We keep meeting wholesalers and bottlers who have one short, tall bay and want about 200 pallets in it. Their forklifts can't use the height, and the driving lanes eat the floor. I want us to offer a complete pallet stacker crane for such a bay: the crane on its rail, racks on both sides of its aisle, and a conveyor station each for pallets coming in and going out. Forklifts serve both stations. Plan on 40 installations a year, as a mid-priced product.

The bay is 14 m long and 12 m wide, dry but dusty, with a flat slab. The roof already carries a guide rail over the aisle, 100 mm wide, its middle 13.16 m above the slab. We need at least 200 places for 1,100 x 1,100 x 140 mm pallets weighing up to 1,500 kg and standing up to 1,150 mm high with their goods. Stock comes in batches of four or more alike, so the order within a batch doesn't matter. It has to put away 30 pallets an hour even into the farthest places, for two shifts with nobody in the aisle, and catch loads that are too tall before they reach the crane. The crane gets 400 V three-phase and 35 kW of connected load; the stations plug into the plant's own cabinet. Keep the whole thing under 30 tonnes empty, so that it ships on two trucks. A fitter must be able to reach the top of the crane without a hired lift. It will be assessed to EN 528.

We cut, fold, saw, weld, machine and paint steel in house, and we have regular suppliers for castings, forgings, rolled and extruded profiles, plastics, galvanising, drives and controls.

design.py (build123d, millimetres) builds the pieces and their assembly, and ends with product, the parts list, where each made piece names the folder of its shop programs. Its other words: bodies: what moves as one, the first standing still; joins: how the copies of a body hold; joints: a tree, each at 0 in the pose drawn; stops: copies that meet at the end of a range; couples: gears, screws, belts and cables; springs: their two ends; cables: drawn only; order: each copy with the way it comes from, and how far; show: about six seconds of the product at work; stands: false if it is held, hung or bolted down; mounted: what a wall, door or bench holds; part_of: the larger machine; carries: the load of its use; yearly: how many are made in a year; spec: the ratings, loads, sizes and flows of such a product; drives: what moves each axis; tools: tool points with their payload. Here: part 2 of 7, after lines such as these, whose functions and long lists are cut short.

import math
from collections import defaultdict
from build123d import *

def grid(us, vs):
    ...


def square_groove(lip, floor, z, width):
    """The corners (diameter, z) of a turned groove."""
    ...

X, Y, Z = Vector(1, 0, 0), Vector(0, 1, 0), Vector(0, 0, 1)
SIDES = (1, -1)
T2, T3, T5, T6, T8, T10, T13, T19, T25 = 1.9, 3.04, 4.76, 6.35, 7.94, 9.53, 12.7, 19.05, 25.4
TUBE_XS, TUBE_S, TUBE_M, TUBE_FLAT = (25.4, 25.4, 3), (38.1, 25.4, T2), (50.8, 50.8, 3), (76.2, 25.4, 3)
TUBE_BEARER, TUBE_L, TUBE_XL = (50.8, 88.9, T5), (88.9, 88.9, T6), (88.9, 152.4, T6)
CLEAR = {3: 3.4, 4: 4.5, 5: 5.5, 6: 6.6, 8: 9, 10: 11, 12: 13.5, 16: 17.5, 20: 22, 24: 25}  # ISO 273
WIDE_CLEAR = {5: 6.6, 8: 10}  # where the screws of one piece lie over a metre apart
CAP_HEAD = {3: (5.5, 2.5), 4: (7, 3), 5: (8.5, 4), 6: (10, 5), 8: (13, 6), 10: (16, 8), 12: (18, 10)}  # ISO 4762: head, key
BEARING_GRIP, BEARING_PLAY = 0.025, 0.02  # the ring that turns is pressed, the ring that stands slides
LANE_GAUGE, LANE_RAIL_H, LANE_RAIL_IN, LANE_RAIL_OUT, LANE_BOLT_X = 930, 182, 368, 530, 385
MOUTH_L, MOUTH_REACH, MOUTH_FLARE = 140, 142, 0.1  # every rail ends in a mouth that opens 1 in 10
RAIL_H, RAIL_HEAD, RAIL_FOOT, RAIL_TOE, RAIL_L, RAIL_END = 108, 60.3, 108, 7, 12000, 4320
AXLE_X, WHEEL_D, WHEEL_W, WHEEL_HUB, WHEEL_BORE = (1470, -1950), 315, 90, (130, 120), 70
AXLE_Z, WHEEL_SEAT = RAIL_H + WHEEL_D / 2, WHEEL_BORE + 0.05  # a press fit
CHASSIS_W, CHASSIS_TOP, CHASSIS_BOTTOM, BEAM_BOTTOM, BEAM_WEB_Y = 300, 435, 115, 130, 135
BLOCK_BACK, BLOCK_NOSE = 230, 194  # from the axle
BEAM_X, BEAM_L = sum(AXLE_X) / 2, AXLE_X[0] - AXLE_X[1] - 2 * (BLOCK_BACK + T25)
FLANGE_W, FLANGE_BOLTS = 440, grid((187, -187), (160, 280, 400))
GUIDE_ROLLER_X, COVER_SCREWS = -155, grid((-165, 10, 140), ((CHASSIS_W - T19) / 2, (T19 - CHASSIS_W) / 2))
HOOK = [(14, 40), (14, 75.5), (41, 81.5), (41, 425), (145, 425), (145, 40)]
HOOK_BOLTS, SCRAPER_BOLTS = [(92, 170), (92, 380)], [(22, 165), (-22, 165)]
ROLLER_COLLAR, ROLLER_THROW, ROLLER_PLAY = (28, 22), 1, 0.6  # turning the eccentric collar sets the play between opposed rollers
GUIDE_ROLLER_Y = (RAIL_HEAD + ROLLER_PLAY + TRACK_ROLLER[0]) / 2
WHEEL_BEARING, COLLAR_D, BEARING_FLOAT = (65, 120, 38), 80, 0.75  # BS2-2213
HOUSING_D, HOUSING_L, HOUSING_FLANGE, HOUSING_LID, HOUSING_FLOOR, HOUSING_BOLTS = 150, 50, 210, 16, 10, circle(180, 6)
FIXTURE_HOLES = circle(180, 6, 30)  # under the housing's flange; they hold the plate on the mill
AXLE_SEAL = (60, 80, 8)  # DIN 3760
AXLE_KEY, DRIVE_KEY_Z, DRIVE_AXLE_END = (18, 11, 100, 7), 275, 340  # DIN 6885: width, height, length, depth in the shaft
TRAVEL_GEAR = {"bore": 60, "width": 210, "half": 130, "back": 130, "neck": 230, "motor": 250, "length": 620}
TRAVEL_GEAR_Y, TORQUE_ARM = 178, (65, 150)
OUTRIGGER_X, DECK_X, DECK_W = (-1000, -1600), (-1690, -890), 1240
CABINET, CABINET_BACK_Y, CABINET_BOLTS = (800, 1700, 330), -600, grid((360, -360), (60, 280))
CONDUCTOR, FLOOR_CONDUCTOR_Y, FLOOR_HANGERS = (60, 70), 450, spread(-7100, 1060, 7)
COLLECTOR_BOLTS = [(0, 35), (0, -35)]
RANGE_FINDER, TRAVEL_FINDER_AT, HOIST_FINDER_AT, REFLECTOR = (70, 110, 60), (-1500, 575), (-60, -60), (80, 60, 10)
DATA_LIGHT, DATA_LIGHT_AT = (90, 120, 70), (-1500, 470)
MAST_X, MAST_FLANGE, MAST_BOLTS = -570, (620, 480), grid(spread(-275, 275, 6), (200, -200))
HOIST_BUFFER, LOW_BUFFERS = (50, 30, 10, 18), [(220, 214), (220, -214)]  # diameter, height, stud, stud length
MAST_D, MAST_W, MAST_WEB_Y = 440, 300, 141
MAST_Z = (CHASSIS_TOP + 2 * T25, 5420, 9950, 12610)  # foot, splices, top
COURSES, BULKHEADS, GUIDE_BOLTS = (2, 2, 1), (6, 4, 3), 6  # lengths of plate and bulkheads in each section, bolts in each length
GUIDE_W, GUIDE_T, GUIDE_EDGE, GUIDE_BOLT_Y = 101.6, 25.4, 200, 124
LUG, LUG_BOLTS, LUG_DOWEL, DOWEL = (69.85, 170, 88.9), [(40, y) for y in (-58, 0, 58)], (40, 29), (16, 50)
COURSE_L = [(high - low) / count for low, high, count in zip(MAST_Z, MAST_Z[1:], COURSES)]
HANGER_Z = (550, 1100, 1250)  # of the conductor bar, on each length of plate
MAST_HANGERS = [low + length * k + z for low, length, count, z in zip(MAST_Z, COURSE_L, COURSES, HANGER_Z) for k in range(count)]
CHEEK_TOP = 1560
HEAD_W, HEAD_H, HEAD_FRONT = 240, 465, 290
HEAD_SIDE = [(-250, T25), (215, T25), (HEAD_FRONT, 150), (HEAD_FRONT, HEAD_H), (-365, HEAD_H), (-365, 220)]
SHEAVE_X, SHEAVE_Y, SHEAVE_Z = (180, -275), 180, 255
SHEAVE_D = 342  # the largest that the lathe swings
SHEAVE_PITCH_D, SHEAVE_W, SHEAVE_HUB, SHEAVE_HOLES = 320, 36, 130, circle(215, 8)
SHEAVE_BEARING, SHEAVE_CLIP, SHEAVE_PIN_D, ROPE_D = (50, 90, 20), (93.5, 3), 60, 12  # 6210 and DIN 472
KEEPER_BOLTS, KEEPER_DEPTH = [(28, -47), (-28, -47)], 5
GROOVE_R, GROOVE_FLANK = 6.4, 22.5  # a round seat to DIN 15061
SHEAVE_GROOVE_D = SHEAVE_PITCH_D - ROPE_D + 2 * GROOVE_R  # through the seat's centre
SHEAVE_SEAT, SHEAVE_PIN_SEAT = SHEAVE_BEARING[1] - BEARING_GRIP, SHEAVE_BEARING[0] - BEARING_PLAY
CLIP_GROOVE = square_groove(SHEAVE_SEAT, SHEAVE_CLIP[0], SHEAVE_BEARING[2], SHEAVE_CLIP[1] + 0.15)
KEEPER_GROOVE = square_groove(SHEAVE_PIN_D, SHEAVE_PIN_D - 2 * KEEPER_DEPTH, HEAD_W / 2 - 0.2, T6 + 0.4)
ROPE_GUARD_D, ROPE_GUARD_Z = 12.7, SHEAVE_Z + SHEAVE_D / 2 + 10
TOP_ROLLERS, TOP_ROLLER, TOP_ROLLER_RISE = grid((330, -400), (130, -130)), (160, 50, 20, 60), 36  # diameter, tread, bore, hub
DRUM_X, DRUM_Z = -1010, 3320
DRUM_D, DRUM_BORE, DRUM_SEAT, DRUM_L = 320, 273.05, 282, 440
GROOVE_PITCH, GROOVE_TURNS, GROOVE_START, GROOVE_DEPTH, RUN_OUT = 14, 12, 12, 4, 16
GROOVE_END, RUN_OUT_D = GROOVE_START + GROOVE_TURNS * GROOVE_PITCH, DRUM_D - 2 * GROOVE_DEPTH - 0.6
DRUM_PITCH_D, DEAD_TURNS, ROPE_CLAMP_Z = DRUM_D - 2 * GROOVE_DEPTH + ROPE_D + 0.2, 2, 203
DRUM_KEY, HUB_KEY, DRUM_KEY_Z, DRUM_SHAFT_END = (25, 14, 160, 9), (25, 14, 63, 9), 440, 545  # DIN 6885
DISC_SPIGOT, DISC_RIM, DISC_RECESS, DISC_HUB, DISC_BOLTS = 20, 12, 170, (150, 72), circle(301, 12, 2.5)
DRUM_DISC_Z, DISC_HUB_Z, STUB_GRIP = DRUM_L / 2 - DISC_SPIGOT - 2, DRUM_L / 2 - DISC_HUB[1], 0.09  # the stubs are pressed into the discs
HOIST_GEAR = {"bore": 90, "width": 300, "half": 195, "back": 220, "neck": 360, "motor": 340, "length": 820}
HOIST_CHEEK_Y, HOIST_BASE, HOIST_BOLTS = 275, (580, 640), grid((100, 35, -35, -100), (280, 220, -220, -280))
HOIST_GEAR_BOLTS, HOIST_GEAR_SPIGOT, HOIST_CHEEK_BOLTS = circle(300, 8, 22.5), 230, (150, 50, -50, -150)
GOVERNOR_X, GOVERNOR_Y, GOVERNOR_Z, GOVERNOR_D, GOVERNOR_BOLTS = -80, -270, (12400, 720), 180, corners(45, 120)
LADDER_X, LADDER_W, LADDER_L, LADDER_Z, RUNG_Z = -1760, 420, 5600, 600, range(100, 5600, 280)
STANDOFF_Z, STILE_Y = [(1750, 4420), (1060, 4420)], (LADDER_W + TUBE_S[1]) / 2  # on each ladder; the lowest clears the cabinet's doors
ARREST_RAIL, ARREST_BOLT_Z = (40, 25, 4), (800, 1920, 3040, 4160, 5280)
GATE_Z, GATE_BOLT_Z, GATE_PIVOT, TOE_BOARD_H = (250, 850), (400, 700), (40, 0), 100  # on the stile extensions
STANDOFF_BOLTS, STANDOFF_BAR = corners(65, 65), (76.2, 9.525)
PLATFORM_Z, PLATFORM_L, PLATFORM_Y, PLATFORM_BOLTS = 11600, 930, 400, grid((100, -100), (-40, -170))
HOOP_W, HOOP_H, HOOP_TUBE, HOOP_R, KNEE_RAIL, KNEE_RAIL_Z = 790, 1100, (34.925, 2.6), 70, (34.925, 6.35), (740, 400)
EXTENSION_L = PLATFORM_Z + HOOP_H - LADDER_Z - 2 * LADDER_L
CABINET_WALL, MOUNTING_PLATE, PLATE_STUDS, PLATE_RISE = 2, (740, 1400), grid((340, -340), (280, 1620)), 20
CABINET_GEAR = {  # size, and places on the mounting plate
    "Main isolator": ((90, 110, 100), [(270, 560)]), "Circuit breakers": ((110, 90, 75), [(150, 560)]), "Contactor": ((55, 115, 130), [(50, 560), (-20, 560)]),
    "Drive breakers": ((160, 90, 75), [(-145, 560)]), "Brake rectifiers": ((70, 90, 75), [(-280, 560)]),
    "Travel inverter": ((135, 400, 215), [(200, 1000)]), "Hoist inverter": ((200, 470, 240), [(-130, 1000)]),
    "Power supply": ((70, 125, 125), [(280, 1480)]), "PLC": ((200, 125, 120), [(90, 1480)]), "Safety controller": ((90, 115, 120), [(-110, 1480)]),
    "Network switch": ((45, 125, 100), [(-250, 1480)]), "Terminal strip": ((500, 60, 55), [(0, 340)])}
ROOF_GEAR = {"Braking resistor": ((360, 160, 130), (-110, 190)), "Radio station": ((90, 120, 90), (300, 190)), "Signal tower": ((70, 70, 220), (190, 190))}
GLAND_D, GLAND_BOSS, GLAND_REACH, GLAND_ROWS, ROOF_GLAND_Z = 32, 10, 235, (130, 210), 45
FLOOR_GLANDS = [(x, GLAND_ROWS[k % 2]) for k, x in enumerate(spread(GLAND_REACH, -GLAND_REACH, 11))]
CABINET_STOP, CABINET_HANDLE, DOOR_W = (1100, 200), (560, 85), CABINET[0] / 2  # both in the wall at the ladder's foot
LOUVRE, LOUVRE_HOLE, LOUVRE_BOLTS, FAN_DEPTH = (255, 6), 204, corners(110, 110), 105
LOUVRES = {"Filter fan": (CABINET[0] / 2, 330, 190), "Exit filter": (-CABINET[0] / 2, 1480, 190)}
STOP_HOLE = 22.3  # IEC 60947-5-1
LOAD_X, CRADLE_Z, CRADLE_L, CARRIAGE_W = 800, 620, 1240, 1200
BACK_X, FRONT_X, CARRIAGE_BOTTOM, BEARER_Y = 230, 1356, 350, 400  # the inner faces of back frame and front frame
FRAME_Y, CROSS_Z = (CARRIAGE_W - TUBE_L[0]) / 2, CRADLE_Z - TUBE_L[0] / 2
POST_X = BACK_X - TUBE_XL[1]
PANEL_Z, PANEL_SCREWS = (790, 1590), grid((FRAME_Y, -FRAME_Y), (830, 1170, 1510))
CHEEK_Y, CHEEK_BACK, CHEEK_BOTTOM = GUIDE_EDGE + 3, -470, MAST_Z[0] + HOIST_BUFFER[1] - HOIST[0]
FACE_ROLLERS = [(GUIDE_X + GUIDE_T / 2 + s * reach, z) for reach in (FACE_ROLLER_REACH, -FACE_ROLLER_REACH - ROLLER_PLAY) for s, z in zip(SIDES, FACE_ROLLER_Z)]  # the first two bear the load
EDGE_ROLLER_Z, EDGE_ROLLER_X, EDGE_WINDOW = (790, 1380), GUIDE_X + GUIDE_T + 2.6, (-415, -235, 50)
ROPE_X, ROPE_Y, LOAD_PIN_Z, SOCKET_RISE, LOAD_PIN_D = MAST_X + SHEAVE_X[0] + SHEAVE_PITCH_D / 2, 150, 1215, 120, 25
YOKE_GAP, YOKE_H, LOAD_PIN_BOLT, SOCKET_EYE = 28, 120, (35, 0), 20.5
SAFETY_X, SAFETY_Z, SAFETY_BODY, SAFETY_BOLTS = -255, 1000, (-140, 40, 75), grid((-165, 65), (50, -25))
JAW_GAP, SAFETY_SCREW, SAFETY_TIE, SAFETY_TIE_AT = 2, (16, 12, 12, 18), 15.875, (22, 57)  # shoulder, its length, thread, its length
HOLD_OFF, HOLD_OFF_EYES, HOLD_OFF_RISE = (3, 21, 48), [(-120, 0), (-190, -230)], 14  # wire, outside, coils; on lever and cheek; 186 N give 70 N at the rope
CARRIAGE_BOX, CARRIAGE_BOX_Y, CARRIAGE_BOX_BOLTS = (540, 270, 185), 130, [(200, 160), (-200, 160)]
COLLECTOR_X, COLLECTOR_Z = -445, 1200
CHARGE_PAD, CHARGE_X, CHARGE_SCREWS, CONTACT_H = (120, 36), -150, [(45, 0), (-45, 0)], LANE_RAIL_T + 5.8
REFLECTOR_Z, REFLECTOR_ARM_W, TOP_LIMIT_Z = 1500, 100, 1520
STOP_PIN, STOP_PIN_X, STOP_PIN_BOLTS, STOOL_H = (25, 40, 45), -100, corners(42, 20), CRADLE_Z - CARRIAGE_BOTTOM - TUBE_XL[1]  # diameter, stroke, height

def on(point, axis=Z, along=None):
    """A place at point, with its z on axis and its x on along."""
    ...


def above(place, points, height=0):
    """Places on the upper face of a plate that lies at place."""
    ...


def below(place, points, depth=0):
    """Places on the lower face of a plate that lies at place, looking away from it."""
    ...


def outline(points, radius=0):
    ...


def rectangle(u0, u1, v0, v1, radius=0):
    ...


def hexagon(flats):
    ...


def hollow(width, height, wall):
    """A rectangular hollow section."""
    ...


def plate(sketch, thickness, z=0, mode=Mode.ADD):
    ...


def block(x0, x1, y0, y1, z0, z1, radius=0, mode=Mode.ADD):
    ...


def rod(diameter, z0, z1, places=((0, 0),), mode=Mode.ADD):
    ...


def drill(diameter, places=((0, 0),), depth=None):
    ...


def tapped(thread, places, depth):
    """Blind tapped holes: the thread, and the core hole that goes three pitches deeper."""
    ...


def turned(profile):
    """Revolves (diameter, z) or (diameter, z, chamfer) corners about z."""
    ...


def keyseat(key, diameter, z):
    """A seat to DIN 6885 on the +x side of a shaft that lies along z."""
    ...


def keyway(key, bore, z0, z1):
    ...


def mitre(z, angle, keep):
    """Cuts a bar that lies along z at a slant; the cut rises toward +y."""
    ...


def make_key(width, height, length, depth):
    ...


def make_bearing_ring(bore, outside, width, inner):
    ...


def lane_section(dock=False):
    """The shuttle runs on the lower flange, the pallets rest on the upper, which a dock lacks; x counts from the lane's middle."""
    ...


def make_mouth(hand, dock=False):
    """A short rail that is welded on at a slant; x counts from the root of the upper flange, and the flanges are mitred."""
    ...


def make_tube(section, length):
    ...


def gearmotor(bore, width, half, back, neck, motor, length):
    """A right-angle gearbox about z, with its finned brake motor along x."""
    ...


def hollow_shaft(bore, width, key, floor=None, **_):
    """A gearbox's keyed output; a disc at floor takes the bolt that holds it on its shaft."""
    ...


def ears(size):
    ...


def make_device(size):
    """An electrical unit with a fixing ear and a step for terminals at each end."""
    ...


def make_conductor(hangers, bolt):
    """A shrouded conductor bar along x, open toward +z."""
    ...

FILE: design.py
def make_beam_web():
    with BuildPart() as web:
        plate(rectangle(-BEAM_L / 2, BEAM_L / 2, BEAM_BOTTOM + T19, CHASSIS_TOP - T19), T19)
    return web.part


def clipped(u0, u1, v0, v1, corner):
    """A rectangle with its corners cut off to clear weld seams."""
    return outline([(u0 + corner, v0), (u1 - corner, v0), (u1, v0 + corner), (u1, v1 - corner), (u1 - corner, v1), (u0 + corner, v1), (u0, v1 - corner), (u0, v0 + corner)])


def make_beam_diaphragm():
    with BuildPart() as diaphragm:
        plate(clipped(T19 - BEAM_WEB_Y, BEAM_WEB_Y - T19, BEAM_BOTTOM + T19, CHASSIS_TOP - T19, 25), T13)
    return diaphragm.part


def make_beam_flange():
    with BuildPart() as flange:
        plate(rectangle(-FLANGE_W / 2, FLANGE_W / 2, CHASSIS_BOTTOM, CHASSIS_TOP + 12, 15), T25)
        drill(CLEAR[20], FLANGE_BOLTS)
    return flange.part


def make_mast_flange():
    with BuildPart() as flange:
        with BuildSketch():
            RectangleRounded(*MAST_FLANGE, 20)
            Circle(75, mode=Mode.SUBTRACT)
        extrude(amount=T25)
        drill(CLEAR[24], MAST_BOLTS)
        drill(HOIST_BUFFER[2], LOW_BUFFERS)
    return flange.part


def make_outrigger():
    with BuildPart() as outrigger:
        extrude(hollow(*TUBE_BEARER), DECK_W / 2, both=True)
        drill(8, [on((0, TUBE_BEARER[1] / 2, FLOOR_CONDUCTOR_Y + v), Y) for _, v in COLLECTOR_BOLTS], 10)
    return outrigger.part


def make_service_deck():
    middle, half = sum(DECK_X) / 2, (DECK_X[1] - DECK_X[0]) / 2
    with BuildPart() as deck:
        plate(rectangle(-half, half, -DECK_W / 2, DECK_W / 2, 15), T5)
        block(-GLAND_REACH - GLAND_D, GLAND_REACH + GLAND_D, *(CABINET_BACK_Y + depth - s * GLAND_D for s, depth in zip(SIDES, GLAND_ROWS)), 0, T5, 15, Mode.SUBTRACT)
        drill(CLEAR[10], [(x, CABINET_BACK_Y + depth) for x, depth in CABINET_BOLTS])
        drill(5, [(x - middle + v, y) for size, (x, y) in ((RANGE_FINDER, TRAVEL_FINDER_AT), (DATA_LIGHT, DATA_LIGHT_AT)) for _, v in ears(size)])
    return deck.part


def make_block_cheek():
    with BuildPart() as cheek:
        plate(rectangle(T25 - BLOCK_BACK, BLOCK_NOSE - T19, CHASSIS_BOTTOM - AXLE_Z, CHASSIS_TOP - T5 - AXLE_Z), T19)
        drill(HOUSING_D)
        drill(12, [(v, u) for u, v in HOUSING_BOLTS])
        drill(CLEAR[5], [(v, u) for u, v in FIXTURE_HOLES])
        drill(16, [(-TORQUE_ARM[1], TORQUE_ARM[0])])
        tapped(8, [on((x, CHASSIS_TOP - T5 - AXLE_Z, T19 / 2), Y) for x, _ in COVER_SCREWS[::2]], 16)
    return cheek.part


def make_block_nose():
    with BuildPart() as nose:
        plate(rectangle(-CHASSIS_W / 2, CHASSIS_W / 2, CHASSIS_BOTTOM, CHASSIS_TOP - T5), T19)
        drill(16, [(s * y, z) for y, z in HOOK_BOLTS for s in SIDES])
        drill(8, SCRAPER_BOLTS)
    return nose.part


def make_roller_plate():
    with BuildPart() as shelf:
        plate(rectangle(T25 - BLOCK_BACK, GUIDE_ROLLER_X + 45, T19 - CHASSIS_W / 2, CHASSIS_W / 2 - T19), T25)
        drill(ROLLER_COLLAR[0], [(GUIDE_ROLLER_X, s * GUIDE_ROLLER_Y) for s in SIDES])
    return shelf.part


def make_block_cover():
    with BuildPart() as cover:
        plate(rectangle(T25 - BLOCK_BACK + 14, BLOCK_NOSE, -CHASSIS_W / 2, CHASSIS_W / 2, 4), T5)
        drill(CLEAR[8], COVER_SCREWS)
    return cover.part


def make_derailment_hook():
    with BuildPart() as hook:
        plate(outline(HOOK, 5), T19)
        drill(CLEAR[16], HOOK_BOLTS)
    return hook.part


def make_rail_scraper():
    with BuildPart() as scraper:
        plate(rectangle(-40, 40, RAIL_H + 1, 185, 3), T10)
        drill(CLEAR[8], SCRAPER_BOLTS)
    return scraper.part


def make_travel_wheel():
    hub, half = WHEEL_HUB[0], WHEEL_HUB[1] / 2
    side = [(WHEEL_BORE, half, 1), (hub, half, 2), (hub, WHEEL_W / 2, 5), (WHEEL_D, WHEEL_W / 2, 3)]
    with BuildPart() as wheel:
        turned(side + [(d, -z, c) for d, z, c in side[::-1]])
        keyway(AXLE_KEY, WHEEL_BORE, -half, half)
    return wheel.part


def axle_profile():
    """From the collared end to the far bearing seat."""
    seat, end = WHEEL_BEARING[0] + BEARING_GRIP, CHASSIS_W / 2 - HOUSING_FLOOR
    shoulder = end - WHEEL_BEARING[2]
    return [(0, -end), (seat, -end, 1), (seat, -shoulder), (COLLAR_D, -shoulder, 1), (COLLAR_D, -WHEEL_HUB[1] / 2, 1), (WHEEL_SEAT, -WHEEL_HUB[1] / 2),
            (WHEEL_SEAT, shoulder - 1, 1), (seat, shoulder - 1), (seat, end, 1)]


def make_idler_axle():
    with BuildPart() as axle:
        turned(axle_profile() + [(0, CHASSIS_W / 2 - HOUSING_FLOOR)])
        keyseat(AXLE_KEY, WHEEL_BORE, 0)
    return axle.part


def make_drive_axle():
    bore = TRAVEL_GEAR["bore"]
    with BuildPart() as axle:
        turned(axle_profile() + [(bore, CHASSIS_W / 2 - HOUSING_FLOOR), (bore, DRIVE_AXLE_END, 1), (0, DRIVE_AXLE_END)])
        keyseat(AXLE_KEY, WHEEL_BORE, 0)
        keyseat(AXLE_KEY, bore, DRIVE_KEY_Z)
        tapped(20, [(0, 0, DRIVE_AXLE_END)], 36)
    return axle.part


def make_axle_key():
    return make_key(*AXLE_KEY)


def make_axle_spacer():
    length, bore = CHASSIS_W / 2 - HOUSING_FLOOR - WHEEL_BEARING[2] - WHEEL_HUB[1] / 2, WHEEL_BORE + 0.3
    with BuildPart() as spacer:
        turned([(bore, 0, 0.5), (COLLAR_D, 0, 0.5), (COLLAR_D, length, 0.5), (bore, length, 0.5)])
    return spacer.part


def housing(centre):
    """A flanged cup for the spherical roller bearing; centre closes its profile."""
    seat, spigot, floor = WHEEL_BEARING[1] + BEARING_PLAY, HOUSING_D - 0.06, BEARING_FLOAT - HOUSING_FLOOR
    turned([(seat - 10, 0), (seat - 10, floor), (seat, floor), (seat, -HOUSING_L, 1), (spigot, -HOUSING_L, 1), (spigot, 0),
            (HOUSING_FLANGE, 0, 1), (HOUSING_FLANGE, HOUSING_LID, 2)] + centre)
    drill(CLEAR[12], HOUSING_BOLTS)


def make_closed_housing():
    with BuildPart() as cup:
        housing([(0, HOUSING_LID), (0, 0)])
    return cup.part


def make_open_housing():
    shaft, seal, width = AXLE_SEAL
    with BuildPart() as cup:
        housing([(seal, HOUSING_LID, 1), (seal, HOUSING_LID - width), (shaft + 6, HOUSING_LID - width), (shaft + 6, 0)])
    return cup.part


def make_axle_seal():
    shaft, seal, width = AXLE_SEAL
    with BuildPart() as ring:
        turned([(seal, 0), (seal, width), (shaft + 4, width), (shaft, 2), (shaft + 3, 1), (shaft + 8, width - 2), (seal - 4, width - 2), (seal - 4, 0)])
    return ring.part


def make_roller_bearing_outer_ring():
    return make_bearing_ring(*WHEEL_BEARING, inner=False)


def make_roller_bearing_inner_ring():
    return make_bearing_ring(*WHEEL_BEARING, inner=True)


def make_travel_gearmotor():
    with BuildPart() as unit:
        gearmotor(**TRAVEL_GEAR)
        block(TORQUE_ARM[0] - 22, TORQUE_ARM[0] + 22, 100, TORQUE_ARM[1], 0, 12)  # torque arm and its bush
        rod(44, CHASSIS_W / 2 - TRAVEL_GEAR_Y, 12, [TORQUE_ARM])
        drill(CLEAR[16], [TORQUE_ARM], 40)
    return unit.part


def make_travel_gear_output():
    with BuildPart() as shaft:
        hollow_shaft(key=AXLE_KEY, floor=DRIVE_AXLE_END - TRAVEL_GEAR_Y, **TRAVEL_GEAR)
    return shaft.part


# ---------------------------------------------------------------- Mast


def guide_bolts(section, courses=1):
    return [COURSE_L[section] * (k + 0.5) / GUIDE_BOLTS for k in range(GUIDE_BOLTS * courses)]


def from_foot(foot, length, holes):
    """Those of the holes (across, above the floor) that lie on a plate, counted from its foot."""
    return [(u, z - foot) for u, z in holes if foot < z < foot + length]


def make_front_plate(section):
    with BuildPart() as wall:
        plate(rectangle(-MAST_W / 2, MAST_W / 2, 0, COURSE_L[section]), T13)
        drill(16, grid((GUIDE_BOLT_Y, -GUIDE_BOLT_Y), guide_bolts(section)))
    return wall.part


def make_back_plate(section, course=0):
    holes = [(y, DRUM_Z + z) for y, z in HOIST_BOLTS] + [(y, PLATFORM_Z + z) for y, z in PLATFORM_BOLTS]
    holes += [(y, LADDER_Z + LADDER_L * k + height + z) for k in range(2) for height in STANDOFF_Z[k] for y, z in STANDOFF_BOLTS]
    with BuildPart() as wall:
        plate(rectangle(-MAST_W / 2, MAST_W / 2, 0, COURSE_L[section]), T13)
        drill(12, from_foot(MAST_Z[section] + course * COURSE_L[section], COURSE_L[section], holes))
    return wall.part


def make_side_plate(section):
    governor = from_foot(MAST_Z[section], COURSE_L[section], [(GOVERNOR_X + x, height + z) for height in GOVERNOR_Z for x, z in GOVERNOR_BOLTS])
    with BuildPart() as wall:
        plate(rectangle(T13 - MAST_D / 2, MAST_D / 2 - T13, 0, COURSE_L[section]), T6)
        drill(8, [(CONDUCTOR[0] - 5, HANGER_Z[section])] + governor)
    return wall.part


def guide_ends(section):
    """The rails meet at the splices, and stop short of the buffers at the foot and the weld at the head."""
    return 35 * (section == 0), COURSE_L[section] * COURSES[section] - 20 * (section == 2)


def make_guide_rail(section):
    with BuildPart() as rail:
        block(-GUIDE_T / 2, GUIDE_T / 2, -GUIDE_W / 2, GUIDE_W / 2, *guide_ends(section))
        drill(CLEAR[16], [on((0, GUIDE_BOLT_Y - GUIDE_EDGE + GUIDE_W / 2, z), X) for z in guide_bolts(section, COURSES[section])])
    return rail.part


def make_lower_front_plate():
    return make_front_plate(0)


def make_middle_front_plate():
    return make_front_plate(1)


def make_upper_front_plate():
    return make_front_plate(2)


def make_lower_back_plate():
    return make_back_plate(0)


def make_hoist_back_plate():
    return make_back_plate(0, course=1)


def make_middle_back_plate():
    return make_back_plate(1)


def make_upper_back_plate():
    return make_back_plate(2)


def make_lower_side_plate():
    return make_side_plate(0)


def make_middle_side_plate():
    return make_side_plate(1)


def make_upper_side_plate():
    return make_side_plate(2)


def make_lower_guide_rail():
    return make_guide_rail(0)


def make_middle_guide_rail():
    return make_guide_rail(1)


def make_upper_guide_rail():
    return make_guide_rail(2)


def make_bulkhead():
    with BuildPart() as bulkhead:
        plate(clipped(T13 - MAST_D / 2, MAST_D / 2 - T13, T6 - MAST_WEB_Y, MAST_WEB_Y - T6, 35), T6)
        drill(150)
    return bulkhead.part


def make_splice_lug():
    depth, width, height = LUG
    with BuildPart() as lug:
        block(0, depth, -width / 2, width / 2, 0, height)
        drill(CLEAR[20], LUG_BOLTS)
        drill(DOWEL[0], [LUG_DOWEL])
    return lug.part


def make_dowel():
    with BuildPart() as dowel:
        turned([(0, 0), (DOWEL[0], 0, 1.5), (*DOWEL, 1.5), (0, DOWEL[1])])
    return dowel.part


def make_stop_lug():
    with BuildPart() as lug:
        plate(rectangle(-45, 45, 0, 105), T19)
        drill(HOIST_BUFFER[2], [(0, LOW_BUFFERS[0][1] - MAST_WEB_Y)])
    return lug.part


def make_mast_conductor():
    return make_conductor(MAST_HANGERS, 8)


# ---------------------------------------------------------------- Head


def make_head_base():
    half = MAST_D / 2 + LUG[0] + 5
    with BuildPart() as base:
        plate(rectangle(-half, half, -MAST_W / 2 - 10, MAST_W / 2 + 10, 12), T25)
        drill(CLEAR[20], [(s * (MAST_D / 2 + x), y) for x, y in LUG_BOLTS for s in SIDES])
        drill(DOWEL[0], [(s * (MAST_D / 2 + LUG_DOWEL[0]), s * LUG_DOWEL[1]) for s in SIDES])
    return base.part


def make_head_cheek():
    with BuildPart() as cheek:
        plate(outline(HEAD_SIDE), T13)
        drill(SHEAVE_PIN_D + 0.3, [(x, SHEAVE_Z) for x in SHEAVE_X])
        drill(ROPE_GUARD_D + 0.3, [(x, ROPE_GUARD_Z) for x in SHEAVE_X])
        drill(10, [(x + u, SHEAVE_Z + v) for x in SHEAVE_X for u, v in KEEPER_BOLTS])
    return cheek.part


def make_head_front():
    with BuildPart() as front:
        plate(rectangle(T13 - HEAD_W / 2, HEAD_W / 2 - T13, HEAD_SIDE[2][1], HEAD_H), T13)
    return front.part


def make_head_top():
    (front, y), back, ear = TOP_ROLLERS[0], TOP_ROLLERS[-1][0], 42
    half = [(front + ear, y + ear), (front - ear, y + ear), (front - 2 * ear, y), (back + 2 * ear, y), (back + ear, y + ear), (back - ear, y + ear)]
    with BuildPart() as top:
        plate(outline(half + [(u, -v) for u, v in half[::-1]], 15), T19)
        drill(TOP_ROLLER[2], TOP_ROLLERS)
    return top.part


def make_rope_guard():
    with BuildPart() as guard:
        rod(ROPE_GUARD_D, -SHEAVE_Y - SHEAVE_W / 2, SHEAVE_Y + SHEAVE_W / 2)
    return guard.part


def sheave_section():
    seat, width, half = SHEAVE_SEAT, SHEAVE_BEARING[2], SHEAVE_W / 2
    return [(seat - 8, -width - 3), (SHEAVE_HUB, -width - 3, 1), (SHEAVE_HUB, -half), (SHEAVE_D, -half, 1.5), (SHEAVE_D, half, 1.5), (SHEAVE_HUB, half),
            (SHEAVE_HUB, width + 8, 1), (seat, width + 8, 1), *CLIP_GROOVE, (seat, -width), (seat - 8, -width)]


def sheave_groove(radius=GROOVE_R):
    """Lip and root (radius, z) of the flank that rises from a seat of this radius."""
    root, flank = X * SHEAVE_GROOVE_D / 2 + Y.rotate(Axis.Z, GROOVE_FLANK) * radius, X.rotate(Axis.Z, GROOVE_FLANK)
    return [tuple(point)[:2] for point in (root + flank * (SHEAVE_D / 2 + 1 - root.X) / flank.X, root)]


def make_sheave():
    near = sheave_groove()
    far = [(r, -z) for r, z in near]
    with BuildPart() as sheave:
        turned(sheave_section())
        with BuildSketch(Plane.XZ):
            with BuildLine():
                Polyline(*near[::-1], *far)
                ThreePointArc(far[1], (SHEAVE_GROOVE_D / 2 - GROOVE_R, 0), near[1])
            make_face()
        revolve(axis=Axis.Z, mode=Mode.SUBTRACT)
        drill(25, SHEAVE_HOLES)
    return sheave.part


def make_sheave_circlip():
    with BuildPart() as clip:
        rod(SHEAVE_CLIP[0], 0, SHEAVE_CLIP[1])
        drill(SHEAVE_CLIP[0] - 13)
        block(0, SHEAVE_CLIP[0], -8, 8, 0, SHEAVE_CLIP[1], mode=Mode.SUBTRACT)
    return clip.part


def make_sheave_bearing_outer_ring():
    return make_bearing_ring(*SHEAVE_BEARING, inner=False)


def make_sheave_bearing_inner_ring():
    return make_bearing_ring(*SHEAVE_BEARING, inner=True)


def make_sheave_pin():
    seat, width = SHEAVE_PIN_SEAT, SHEAVE_BEARING[2]
    end = [(SHEAVE_PIN_D, SHEAVE_Y - width, 1), (seat, SHEAVE_Y - width), (seat, SHEAVE_Y + width - 0.5, 1), (0, SHEAVE_Y + width - 0.5)]
    with BuildPart() as pin:
        turned([(d, -z, *rest) for d, z, *rest in end[::-1]] + KEEPER_GROOVE + end)
        tapped(12, [(0, 0, s * end[-1][1]) for s in SIDES], 24)
    return pin.part


def make_keeper_plate():
    with BuildPart() as keeper:
        plate(rectangle(-46, 46, -65, KEEPER_DEPTH - SHEAVE_PIN_D / 2 - 0.3, 4), T6)
        drill(CLEAR[10], KEEPER_BOLTS)
    return keeper.part


def make_pin_cap():
    with BuildPart() as cap:
        rod(SHEAVE_PIN_D, 0, T10)
        drill(CLEAR[12])
    return cap.part


def make_top_roller_pin():
    _, _, bore, hub = TOP_ROLLER
    top = TOP_ROLLER_RISE + hub - 0.5
    with BuildPart() as pin:
        turned([(0, 1 - T19), (bore - 0.04, 1 - T19, 1), (bore - 0.04, 0), (60, 0, 1), (60, TOP_ROLLER_RISE - 4, 6), (25, TOP_ROLLER_RISE - 4), (25, TOP_ROLLER_RISE),
                (bore - 0.04, TOP_ROLLER_RISE), (bore - 0.04, top, 1), (0, top)])
        tapped(10, [(0, 0, 1 - T19), (0, 0, top)], 20)
    return pin.part


def make_end_washer():
    with BuildPart() as washer:
        rod(32, 0, T5)
        drill(CLEAR[10])
    return washer.part


def make_tyre(diameter, tread, bore, hub):
    """A polyurethane wheel with the outer rings of its bearings."""
    edge = (hub - tread) / 2
    half = [(bore + 14.2, hub / 2 - 6.1), (bore + 6.2, hub / 2 - 6.1), (bore + 6.2, 1), (bore + 36, 1), (bore + 40, edge + 8), (diameter - 36, edge + 8), (diameter - 32, edge), (diameter, edge, 3)]
    with BuildPart() as wheel:
        turned(half + [(d, hub - z, *rest) for d, z, *rest in half[::-1]])
    return wheel.part


def make_tyre_hub(diameter, tread, bore, hub):
    """The inner rings of a wheel's bearings, and the spacer between them."""
    with BuildPart() as rings:
        rod(bore + 6, 0, hub)
        rod(bore + 14, hub / 2 - 6, hub / 2 + 6)
        drill(bore)
    return rings.part


def make_top_roller():
    return make_tyre(*TOP_ROLLER)


def make_top_roller_hub():
    return make_tyre_hub(*TOP_ROLLER)


# ---------------------------------------------------------------- Hoist and governor


def hoist_reach():
    """From the drum's axis to the face of the base plate."""
    return MAST_X - MAST_D / 2 - T19 - DRUM_X


def make_hoist_base():
    with BuildPart() as base:
        with BuildSketch():
            RectangleRounded(*HOIST_BASE, 20)
        extrude(amount=T19)
        drill(CLEAR[12], HOIST_BOLTS + [(HOIST_CHEEK_Y - T25 / 2, z) for z in HOIST_CHEEK_BOLTS])
    return base.part


def make_gear_cheek():
    with BuildPart() as cheek:
        plate(outline([(hoist_reach(), -300), (hoist_reach(), 300), (-120, 190), (-190, 120), (-190, -120), (-120, -190)]), T19)
        drill(HOIST_GEAR_SPIGOT + 1.5)  # the gearbox centres itself on the stub before its bolts are tightened
        drill(CLEAR[16], HOIST_GEAR_BOLTS)
    return cheek.part


def make_bearing_cheek():
    with BuildPart() as cheek:
        plate(outline([(hoist_reach(), -185), (hoist_reach(), 185), (-70, 125), (-125, 70), (-125, -70), (-70, -125)]), T25)
        drill(HOUSING_D)
        drill(12, [(v, u) for u, v in HOUSING_BOLTS])
        drill(CLEAR[5], [(v, u) for u, v in FIXTURE_HOLES])
        tapped(12, [on((hoist_reach(), z, T25 / 2), X) for z in HOIST_CHEEK_BOLTS], 24)
    return cheek.part


def drum_helix(hand, diameter, turns):
    """Right-handed on the drum's +z half, left-handed on the other."""
    with BuildLine() as line:
        Helix(GROOVE_PITCH, GROOVE_PITCH * turns, diameter / 2, lefthand=hand < 0)
    return line.line.edge()


def drum_section():
    half = [(RUN_OUT_D, GROOVE_START + RUN_OUT / 2), (DRUM_D, GROOVE_START + RUN_OUT / 2), *square_groove(DRUM_D, RUN_OUT_D, GROOVE_END - RUN_OUT / 2, RUN_OUT),
            (DRUM_D, DRUM_L / 2 - 1), (DRUM_D - 2, DRUM_L / 2), (DRUM_SEAT + 2, DRUM_L / 2), (DRUM_SEAT, DRUM_L / 2 - 1), (DRUM_SEAT, DRUM_DISC_Z), (DRUM_BORE, DRUM_DISC_Z)]
    return [(d, -z) for d, z in half[::-1]] + half


def make_drum():
    centre = DRUM_D / 2 - GROOVE_DEPTH + GROOVE_R
    with BuildPart() as drum:
        turned(drum_section())
        tapped(10, disc_bolts(), 20)
        with BuildSketch(Plane.XZ, mode=Mode.PRIVATE) as seat:
            with BuildLine():
                arc = CenterArc((centre, 0), GROOVE_R, 100, 160)
                Line(arc @ 1, arc @ 0)
            make_face()
        for hand, start in ((1, GROOVE_START), (-1, -GROOVE_END)):
            turn = sweep(seat.sketch, drum_helix(hand, 2 * centre, 1), is_frenet=True, mode=Mode.PRIVATE)
            for k in range(GROOVE_TURNS):
                add(Pos(0, 0, start + k * GROOVE_PITCH) * Rot(0, 0, 90) * turn, mode=Mode.SUBTRACT, clean=False)
        drill(12, rope_clamps(), 25)
    return drum.part


def disc_bolts(height=0):
    return above(Location(), DISC_BOLTS, DRUM_L / 2 + height) + below(Location(), DISC_BOLTS, DRUM_L / 2 + height)


def rope_clamps():
    """Two clamps near the end of each rope."""
    return [Rot(0, 0, angle) * on((DRUM_D / 2, 0, s * ROPE_CLAMP_Z), X, Z * s) for s in SIDES for angle in (50, 75)]


def make_drum_disc():
    """Its spigot and its bore are turned in one set-up, so that the stub runs true with the drum."""
    bore, hub, spigot, end = HOIST_GEAR["bore"], DISC_HUB[0], DRUM_SEAT - 0.12, DRUM_L / 2
    with BuildPart() as disc:
        turned([(bore, DISC_HUB_Z, 1), (hub, DISC_HUB_Z, 2), (hub, end - DISC_SPIGOT, 8), (spigot, end - DISC_SPIGOT, 1), (spigot, end), (DRUM_D, end, 1),
                (DRUM_D, end + DISC_RIM, 1), (DISC_RECESS, end + DISC_RIM, 1), (DISC_RECESS, end), (bore, end, 1)])
        keyway(HUB_KEY, bore, DISC_HUB_Z, end)
        drill(CLEAR[10], DISC_BOLTS)
    return disc.part


def stub_profile():
    """From the inner end over the seat in the disc to the shoulder."""
    seat = HOIST_GEAR["bore"] + STUB_GRIP
    return [(0, DISC_HUB_Z), (seat, DISC_HUB_Z, 1), (seat, DRUM_L / 2), (HOIST_GEAR["bore"] + 20, DRUM_L / 2, 1)]


def make_drum_drive_stub():
    bore = HOIST_GEAR["bore"]
    with BuildPart() as stub:
        turned(stub_profile() + [(bore + 20, HOIST_CHEEK_Y, 1), (bore, HOIST_CHEEK_Y), (bore, DRUM_SHAFT_END, 1), (0, DRUM_SHAFT_END)])
        keyseat(HUB_KEY, bore, DISC_HUB_Z + DISC_HUB[1] / 2)
        keyseat(DRUM_KEY, bore, DRUM_KEY_Z)
        tapped(20, [(0, 0, DRUM_SHAFT_END)], 36)
    return stub.part


def make_drum_end_stub():
    end, collar = HOIST_CHEEK_Y - HOUSING_FLOOR, DRUM_L / 2 + 4
    seat, start = WHEEL_BEARING[0] + BEARING_GRIP, end - WHEEL_BEARING[2]
    with BuildPart() as stub:
        turned(stub_profile() + [(HOIST_GEAR["bore"] + 20, collar, 1), (COLLAR_D, collar), (COLLAR_D, start, 1), (seat, start), (seat, end, 1), (0, end)])
    return stub.part


def make_hub_key():
    return make_key(*HUB_KEY)


def make_drum_key():
    return make_key(*DRUM_KEY)


def make_dead_turns(hand):
    """The turns of a rope that never leave the drum."""
    path = drum_helix(hand, DRUM_PITCH_D, DEAD_TURNS)
    with BuildPart() as rope:
        with BuildSketch(Plane(path @ 0, z_dir=path % 0)):
            Circle(ROPE_D / 2)
        sweep(path=path, is_frenet=True)
    return rope.part


def make_right_rope_turns():
    return make_dead_turns(1)


def make_left_rope_turns():
    return make_dead_turns(-1)


def make_rope_clamp():
    inner = GROOVE_END - ROPE_CLAMP_Z
    with BuildPart() as clamp:
        block(inner - 8, 14, -20, 20, (DRUM_PITCH_D + ROPE_D - DRUM_D) / 2, 18, 3)
        block(9, 14, -14, 14, 0, 18)  # heel
        drill(CLEAR[12])
    return clamp.part


def make_hoist_gearmotor():
    with BuildPart() as unit:
        rod(HOIST_GEAR_SPIGOT, -5, 0)
        gearmotor(**HOIST_GEAR)
        drill(16, HOIST_GEAR_BOLTS, 30)
    return unit.part


def make_hoist_gear_output():
    with BuildPart() as shaft:
        hollow_shaft(key=DRUM_KEY, floor=DRUM_SHAFT_END - HOIST_CHEEK_Y + 1, **HOIST_GEAR)
    return shaft.part


def pulley_stand():
    reach = -GOVERNOR_Y - MAST_WEB_Y
    block(-60, 60, -135, 135, 0, 8, 8)
    turned([(0, 8), (60, 8), (60, reach - 20.1), (25, reach - 20.1), (25, reach + 20.1), (40, reach + 20.1), (40, reach + 26), (0, reach + 26)])
    drill(CLEAR[8], GOVERNOR_BOLTS)


def make_governor():
    with BuildPart() as governor:
        pulley_stand()
        block(-30, 30, 30, 100, 8, 100, 5)  # pawl and switch
    return governor.part


def make_rope_tensioner():
    with BuildPart() as tensioner:
        pulley_stand()
        block(-200, 0, -15, 15, 50, 70)
        block(-215, -125, -140, 60, 30, 150, 8)  # weight
    return tensioner.part


def make_governor_pulley():
    half = [(25.1, 20), (70, 20), (76, 6), (150, 6), (156, 14), (GOVERNOR_D + 20, 14, 1), (GOVERNOR_D + 20, 8), (GOVERNOR_D - 7, 3)]
    with BuildPart() as pulley:
        turned([(d, -GOVERNOR_Y - MAST_WEB_Y + s * z, *rest) for s in SIDES for d, z, *rest in half[::s]])
    return pulley.part


def make_tension_pulley():
    return make_governor_pulley()


# ---------------------------------------------------------------- Ladder, platform and cabinet


def make_stile(length, back, front=()):
    """Each screw clamps one wall, and its head passes through the other."""
    with BuildPart() as stile:
        plate(hollow(*TUBE_S), length)
        for x, z in grid([-TUBE_S[0] / 2], back) + grid([TUBE_S[0] / 2], front):
            drill(CLEAR[6], [on((x, 0, z), X)], 5)
            drill(CAP_HEAD[6][0] + 1, [on((-x, 0, z), X)], 5)
    return stile.part


def make_ladder_stile():
    return make_stile(LADDER_L, ARREST_BOLT_Z)


def make_stile_extension():
    return make_stile(EXTENSION_L, ARREST_BOLT_Z[:1], GATE_BOLT_Z)


def arrest_bolts():
    return [on((-ARREST_RAIL[2], 0, LADDER_L * k + z), -X) for k in range(3) for z in ARREST_BOLT_Z if k < 2 or z < EXTENSION_L]


def make_fall_arrest_rail():
    width, depth, wall = ARREST_RAIL
    ends = ARREST_BOLT_Z[0] - 300, 2 * LADDER_L + EXTENSION_L
    with BuildPart() as rail:
        block(-depth, 0, -width / 2, width / 2, *ends, 2)
        block(wall - depth, -wall, wall - width / 2, width / 2 - wall, ends[0], ends[1] - 10, mode=Mode.SUBTRACT)
        block(-depth, -wall, -8, 8, ends[0], ends[1] - 10, mode=Mode.SUBTRACT)
        drill(CLEAR[6], arrest_bolts(), 10)
    return rail.part

def make_platform_gate_hinge():
    """About the stile, which the gate's leaf leaves toward -y."""
    (low, high), face = GATE_Z, TUBE_S[0] / 2
    with BuildPart() as hinge:
        block(face, face + 4, -12, 12, low - 12, high + 12)
        for z in (low - 12, high + 0.2):
            block(face, GATE_PIVOT[0] + 12, -12, 12, z, z + 11.8)
        for z in (low - 1, high - 39):
            rod(12, z, z + 40, [GATE_PIVOT])
        drill(6, [on((face, 0, z), X) for z in GATE_BOLT_Z], 5)
    return hinge.part


def make_platform_gate():
    (low, high), (x, _), reach = GATE_Z, GATE_PIVOT, -2 * STILE_Y - 10
    with BuildPart() as gate:
        block(x - 10, x + 10, reach, 10, low, high, 3)
        block(x - 10, x + 10, reach + 20, -10, low + 20, high - 20, mode=Mode.SUBTRACT)
        block(x - 10, x + 10, reach + 20, -10, (low + high) / 2 - 10, (low + high) / 2 + 10)
        block(TUBE_S[0] / 2, x, reach + 3, reach + 17, (low + high) / 2 - 25, (low + high) / 2 + 25)  # it shuts against the other stile
        for z in (low, high - 40):
            rod(12.2, z, z + 40, [GATE_PIVOT], Mode.SUBTRACT)
    return gate.part


def make_ladder_rung():
    return make_tube(TUBE_XS, LADDER_W)


def make_standoff_bar():
    with BuildPart() as bar:
        block(0, STANDOFF_BAR[1], -LADDER_W / 2 - TUBE_S[1], LADDER_W / 2 + TUBE_S[1], -STANDOFF_BAR[0] / 2, STANDOFF_BAR[0] / 2)
    return bar.part


def make_standoff():
    return make_tube(TUBE_M, MAST_X - MAST_D / 2 - T6 - (LADDER_X + TUBE_S[0] / 2 + STANDOFF_BAR[1]))


def make_standoff_foot():
    with BuildPart() as foot:
        plate(rectangle(-88, 88, -88, 88, 8), T6)
        drill(CLEAR[12], STANDOFF_BOLTS + [(0, 0)])
    return foot.part


def make_platform_back():
    with BuildPart() as back:
        plate(rectangle(-PLATFORM_Y - 40, PLATFORM_Y + 40, -200, 10, 10), T13)
        drill(CLEAR[12], PLATFORM_BOLTS)
    return back.part


def make_platform_bearer():
    return make_tube(TUBE_BEARER, PLATFORM_L)


def make_platform_floor():
    rope = SHEAVE_X[1] - SHEAVE_PITCH_D / 2 + MAST_D / 2 + T13 - 20
    with BuildPart() as floor:
        with BuildSketch():
            add(rectangle(-PLATFORM_L, -30, -PLATFORM_Y - 35, PLATFORM_Y + 35, 10))
            with Locations((rope, SHEAVE_Y - 10), (rope, 10 - SHEAVE_Y)):
                Circle(55, mode=Mode.SUBTRACT)
        extrude(amount=T5)
    return floor.part


def make_guard_hoop():
    with BuildPart() as hoop:
        with BuildLine(Plane.XZ) as path:
            FilletPolyline((-HOOP_W / 2, 0), (-HOOP_W / 2, HOOP_H), (HOOP_W / 2, HOOP_H), (HOOP_W / 2, 0), radius=HOOP_R)
        with BuildSketch():
            with Locations((-HOOP_W / 2, 0)):
                Circle(HOOP_TUBE[0] / 2)
                Circle(HOOP_TUBE[0] / 2 - HOOP_TUBE[1], mode=Mode.SUBTRACT)
        sweep(path=path.line)
    return hoop.part


def make_knee_rail():
    with BuildPart() as rail:
        Box(HOOP_W - HOOP_TUBE[0], KNEE_RAIL[1], KNEE_RAIL[0])
    return rail.part


def make_toe_board():
    with BuildPart() as board:
        plate(rectangle((HOOP_TUBE[0] - HOOP_W) / 2 + 6, (HOOP_W - HOOP_TUBE[0]) / 2 - 6, 0, TOE_BOARD_H), T3, -T3 / 2)
    return board.part


def enclosure(width, height, depth, glands):
    """A sheet case that stands on y = 0 with its back on z = 0; the glands' places look inward."""
    block(-width / 2, width / 2, 0, height, 0, depth, 4)
    block(CABINET_WALL - width / 2, width / 2 - CABINET_WALL, CABINET_WALL, height - CABINET_WALL, CABINET_WALL, depth, 2, Mode.SUBTRACT)
    rod(GLAND_D + 10, 0, GLAND_BOSS, glands)
    drill(GLAND_D, glands, GLAND_BOSS)


def make_door(width, height, depth):
    with BuildPart() as door:
        block(-width / 2, width / 2, 0, height, depth, depth + 15, 4)
        block(CABINET_WALL - width / 2, width / 2 - CABINET_WALL, CABINET_WALL, height - CABINET_WALL, depth, depth + 15 - CABINET_WALL, 2, Mode.SUBTRACT)
        rod(28, depth + 15, depth + 20, [(width / 2 - 40, height / 2)])  # lock
        rod(12, -25, 25, [on((-width / 2 - 4, height * share, depth + 8), Y) for share in (0.2, 0.8)])  # hinges
    return door.part


def make_cabinet():
    with BuildPart() as cabinet:
        enclosure(*CABINET, [gland * Rot(180, 0, 0) for gland in cabinet_glands()])
        rod(20, CABINET_WALL, PLATE_RISE, PLATE_STUDS)
        drill(8, [(u, v, PLATE_RISE) for u, v in PLATE_STUDS], 16)
        drill(CLEAR[10], [on((x, 0, z), Y) for x, z in CABINET_BOLTS], 5)
        drill(STOP_HOLE, [on((CABINET[0] / 2, *point), X) for point in (CABINET_STOP, CABINET_HANDLE)], 5)
        for louvre in map(louvre_place, LOUVRES.values()):
            drill(LOUVRE_HOLE, [louvre], 5)
            drill(CLEAR[6], above(louvre, LOUVRE_BOLTS), 5)
        rod(12, -10, 0, roof_nuts())
        drill(5, roof_nuts(), 10)
    return cabinet.part


def roof_place(point):
    return on((point[0], CABINET[1], point[1]), Y)


def cabinet_glands():
    return [on((x, 0, z), -Y) for x, z in FLOOR_GLANDS] + [roof_place((x, ROOF_GLAND_Z)) for _, (x, _) in ROOF_GEAR.values()]


def roof_nuts():
    return [place for size, point in ROOF_GEAR.values() for place in above(roof_place(point), ears(size))]


def louvre_place(point):
    return on(point, X * math.copysign(1, point[0]))


def grille(depth):
    """A slatted frame, with a duct that reaches through the cabinet's wall."""
    half, thickness = LOUVRE[0] / 2, LOUVRE[1]
    block(-half, half, -half, half, 0, thickness, 8)
    with Locations((0, 0, thickness / 2)), GridLocations(22, 0, 9, 1):
        Box(14, 190, thickness, mode=Mode.SUBTRACT)
    rod(LOUVRE_HOLE - 1, -depth, 0)
    rod(LOUVRE_HOLE - 8, -depth, 0, mode=Mode.SUBTRACT)
    drill(CLEAR[6], LOUVRE_BOLTS)


def make_exit_filter():
    with BuildPart() as outlet:
        grille(20)
    return outlet.part


def make_filter_fan():
    with BuildPart() as fan:
        grille(FAN_DEPTH)
        block(2 - LOUVRE_HOLE / 2, LOUVRE_HOLE / 2 - 2, -6, 6, -FAN_DEPTH, 6 - FAN_DEPTH)  # strut
        rod(80, -FAN_DEPTH, -35)  # motor
        with PolarLocations(62, 7), Locations(Location((0, 0, -60), (35, 0, 0))):
            Box(60, 50, 2)  # blades
    return fan.part


def make_cabinet_door():
    return make_door(DOOR_W, *CABINET[1:])


def make_isolator_handle():
    (width, *_), [(x, _)] = CABINET_GEAR["Main isolator"]
    with BuildPart() as handle:
        block(-33, 33, -33, 33, 0, 12, 6)
        block(-30, 30, -7, 7, 12, 36, 5)
        rod(22, -14, 0)
        block(-3, 3, -3, 3, x + (width - CABINET[0]) / 2, 0)  # shaft
    return handle.part


def make_radio_station():
    size, _ = ROOF_GEAR["Radio station"]
    with BuildPart() as station:
        add(make_device(size))
        rod(12, size[2], size[2] + 120, [(25, 0), (-25, 0)])  # aerials
    return station.part


def make_mounting_plate():
    middle = (PLATE_STUDS[0][1] + PLATE_STUDS[1][1]) / 2
    with BuildPart() as panel:
        with BuildSketch():
            with Locations((0, middle)):
                RectangleRounded(*MOUNTING_PLATE, 8)
        extrude(amount=T3)
        drill(WIDE_CLEAR[8], PLATE_STUDS)
        drill(5, [(x + u, y + v) for size, points in CABINET_GEAR.values() for x, y in points for u, v in ears(size)])
    return panel.part


def make_cable_gland():
    with BuildPart() as gland:
        turned([(0, -GLAND_BOSS), (GLAND_D, -GLAND_BOSS), (GLAND_D, 28, 3), (0, 28)])
        plate(hexagon(36), 5)
        plate(hexagon(36), 12, 11)
        drill(22)
    return gland.part


def make_stop_button():
    with BuildPart() as button:
        turned([(0, -47), (20, -47), (20, -14), (22, -14), (22, 0), (29.5, 0), (29.5, 11), (20, 11), (20, 20), (40, 20), (40, 30, 6), (0, 30)])
    return button.part


def make_stop_button_nut():
    with BuildPart() as nut:
        rod(29, 0, 6)
        drill(22)
    return nut.part


# ---------------------------------------------------------------- Carriage


def make_carriage_cheek():
    front, low = BACK_X - TUBE_L[0], CRADLE_Z - TUBE_L[0]
    with BuildPart() as cheek:
        plate(outline([(CHEEK_BACK, CHEEK_BOTTOM), (-230, CHEEK_BOTTOM), (-130, low), (front, low), (front, CHEEK_TOP), (CHEEK_BACK, CHEEK_TOP)]), T25)
        block(-130, front - 80, low + 150, CHEEK_TOP - 150, 0, T25, 50, Mode.SUBTRACT)
        for z in EDGE_ROLLER_Z:
            block(*EDGE_WINDOW[:2], z - EDGE_WINDOW[2], z + EDGE_WINDOW[2], 0, T25, 12, Mode.SUBTRACT)
        block(SAFETY_X + SAFETY_BODY[0] - 3, SAFETY_X + SAFETY_BODY[1] + JAW_GAP + 3, SAFETY_Z - SAFETY_BODY[2] - 3, SAFETY_Z + SAFETY_BODY[2] + 3, 0, T25, 12, Mode.SUBTRACT)
        drill(ROLLER_COLLAR[0], FACE_ROLLERS)
        with Locations((SAFETY_X, SAFETY_Z)):
            drill(SAFETY_SCREW[2], SAFETY_BOLTS)
            drill(10, HOLD_OFF_EYES[1:])
        drill(8, [(COLLECTOR_X + x, COLLECTOR_Z + z) for x, z in COLLECTOR_BOLTS])
    return cheek.part


def make_edge_roller_lug():
    with BuildPart() as lug:
        plate(rectangle(-31, 45, -EDGE_WINDOW[2], EDGE_WINDOW[2]), T25)
        drill(ROLLER_COLLAR[0])
    return lug.part


def make_back_post():
    foot = CARRIAGE_BOTTOM + TUBE_XL[1]
    with BuildPart() as post:
        plate(hollow(*TUBE_XL), CHEEK_TOP - foot)
        drill(6, [on((0, TUBE_XL[1] / 2, z - foot), Y) for _, z in PANEL_SCREWS[:3]], 10)
    return post.part


def make_back_beam():
    with BuildPart() as beam:
        extrude(hollow(*TUBE_L), CARRIAGE_W / 2 - TUBE_XL[0], both=True)
        drill(8, [on((0, TUBE_L[1] / 2, -CARRIAGE_BOX_Y - y), Y) for y, _ in CARRIAGE_BOX_BOLTS], 10)
    return beam.part


def make_side_beam():
    with BuildPart() as beam:
        plate(hollow(*TUBE_XL), FRONT_X - POST_X)
        drill(8, [on((v, TUBE_XL[1] / 2, LOAD_X + STOP_PIN_X + u - POST_X), Y) for u, v in STOP_PIN_BOLTS], 10)
    return beam.part


def make_front_leg():
    with BuildPart() as leg:
        plate(hollow(*TUBE_L), CRADLE_Z - CARRIAGE_BOTTOM + 1)
        mitre(CROSS_Z - CARRIAGE_BOTTOM, 45, Keep.BOTTOM)
    return leg.part


def make_front_beam():
    with BuildPart() as beam:
        extrude(hollow(*TUBE_L), CARRIAGE_W / 2 + 1, both=True)
        mitre(FRAME_Y, 45, Keep.BOTTOM)
        mitre(-FRAME_Y, -45, Keep.TOP)
    return beam.part


def make_cradle_bearer():
    with BuildPart() as bearer:
        plate(hollow(*TUBE_BEARER), FRONT_X - BACK_X, BACK_X - LOAD_X)
        drill(CLEAR[10], [on((0, 0, s * LANE_BOLT_X), Y) for s in SIDES] + [on((0, 0, CHARGE_X), Y)])
        drill(5, [on((0, TUBE_BEARER[1] / 2, CHARGE_X + x), Y) for x, _ in CHARGE_SCREWS], 10)
    return bearer.part


def make_cradle_rail():
    with BuildPart() as rail:
        extrude(lane_section(), CRADLE_L / 2 - MOUTH_REACH, both=True)
        drill(CLEAR[10], [(LANE_BOLT_X, s * BEARER_Y) for s in SIDES], 10)
    return rail.part


def make_right_cradle_mouth():
    return make_mouth(1)


def make_left_cradle_mouth():
    return make_mouth(-1)


def make_cradle_stool():
    """It stands on a side beam, under the wheels' track at the cradle's mouth."""
    with BuildPart() as stool:
        plate(hollow(*TUBE_BEARER), STOOL_H)
        drill(6, [on((0, 0, 20), X)])  # drain
    return stool.part


def make_stop_pin_drive():
    diameter, stroke, _ = STOP_PIN
    with BuildPart() as case:
        block(-55, 55, -30, 30, 0, 10, 6)
        block(-27, 27, -27, 27, 0, STOOL_H - 2, 5)
        rod(diameter + 8.1, 10, 20 + stroke, mode=Mode.SUBTRACT)
        rod(diameter + 0.1, 10, STOOL_H, mode=Mode.SUBTRACT)
        drill(CLEAR[8], STOP_PIN_BOLTS)
    return case.part


def make_stop_pin():
    diameter, stroke, height = STOP_PIN
    with BuildPart() as pin:
        turned([(0, 10 + stroke), (diameter + 8, 10 + stroke), (diameter + 8, 20 + stroke), (diameter, 20 + stroke), (diameter, STOOL_H + height, 2), (0, STOOL_H + height)])
    return pin.part


def make_reflector_arm():
    with BuildPart() as arm:
        plate(rectangle(-REFLECTOR[0] / 2, BACK_X - TUBE_L[0] - HOIST_FINDER_AT[0], -REFLECTOR_ARM_W / 2, REFLECTOR_ARM_W / 2), T6)
        drill(5, ears(REFLECTOR))
    return arm.part


def make_back_panel():
    with BuildPart() as panel:
        plate(rectangle(5 - CARRIAGE_W / 2, CARRIAGE_W / 2 - 5, *PANEL_Z, 5), T3)
        drill(CLEAR[6], PANEL_SCREWS)
    return panel.part


def make_yoke_plate():
    with BuildPart() as yoke:
        plate(rectangle(-CHEEK_Y, CHEEK_Y, -YOKE_H / 2 - 10, YOKE_H / 2 - 10), T19)
        drill(LOAD_PIN_D)
        drill(8, [LOAD_PIN_BOLT])
    return yoke.part


def make_equaliser():
    half = [(40, -40), (ROPE_Y + 35, SOCKET_RISE - 25), (ROPE_Y + 35, SOCKET_RISE + 35)]
    with BuildPart() as beam:
        plate(outline(half + [(-y, z) for y, z in half[::-1]], 15), T25)
        drill(LOAD_PIN_D)
        drill(SOCKET_EYE, [(s * ROPE_Y, SOCKET_RISE) for s in SIDES])
    return beam.part


def make_load_pin():
    with BuildPart() as pin:
        turned([(0, -YOKE_GAP - 2 * T19 - 3), (LOAD_PIN_D - 0.08, -YOKE_GAP - 2 * T19 - 3, 1), (LOAD_PIN_D - 0.08, 25, 1), (0, 25)])
        block(-22, 48, -22, 22, 0, 6, 8)
        drill(CLEAR[8], [LOAD_PIN_BOLT])
    return pin.part


def make_wedge_socket():
    with BuildPart() as socket:
        block(-23, 23, -25, 55, -21, 21, 10)
        plate(outline([(-23, 45), (23, 45), (13, 150), (-13, 150)]), 28, -14)
        block(-25, 25, -25, 45, -13, 13, mode=Mode.SUBTRACT)
        drill(SOCKET_EYE)
    return socket.part
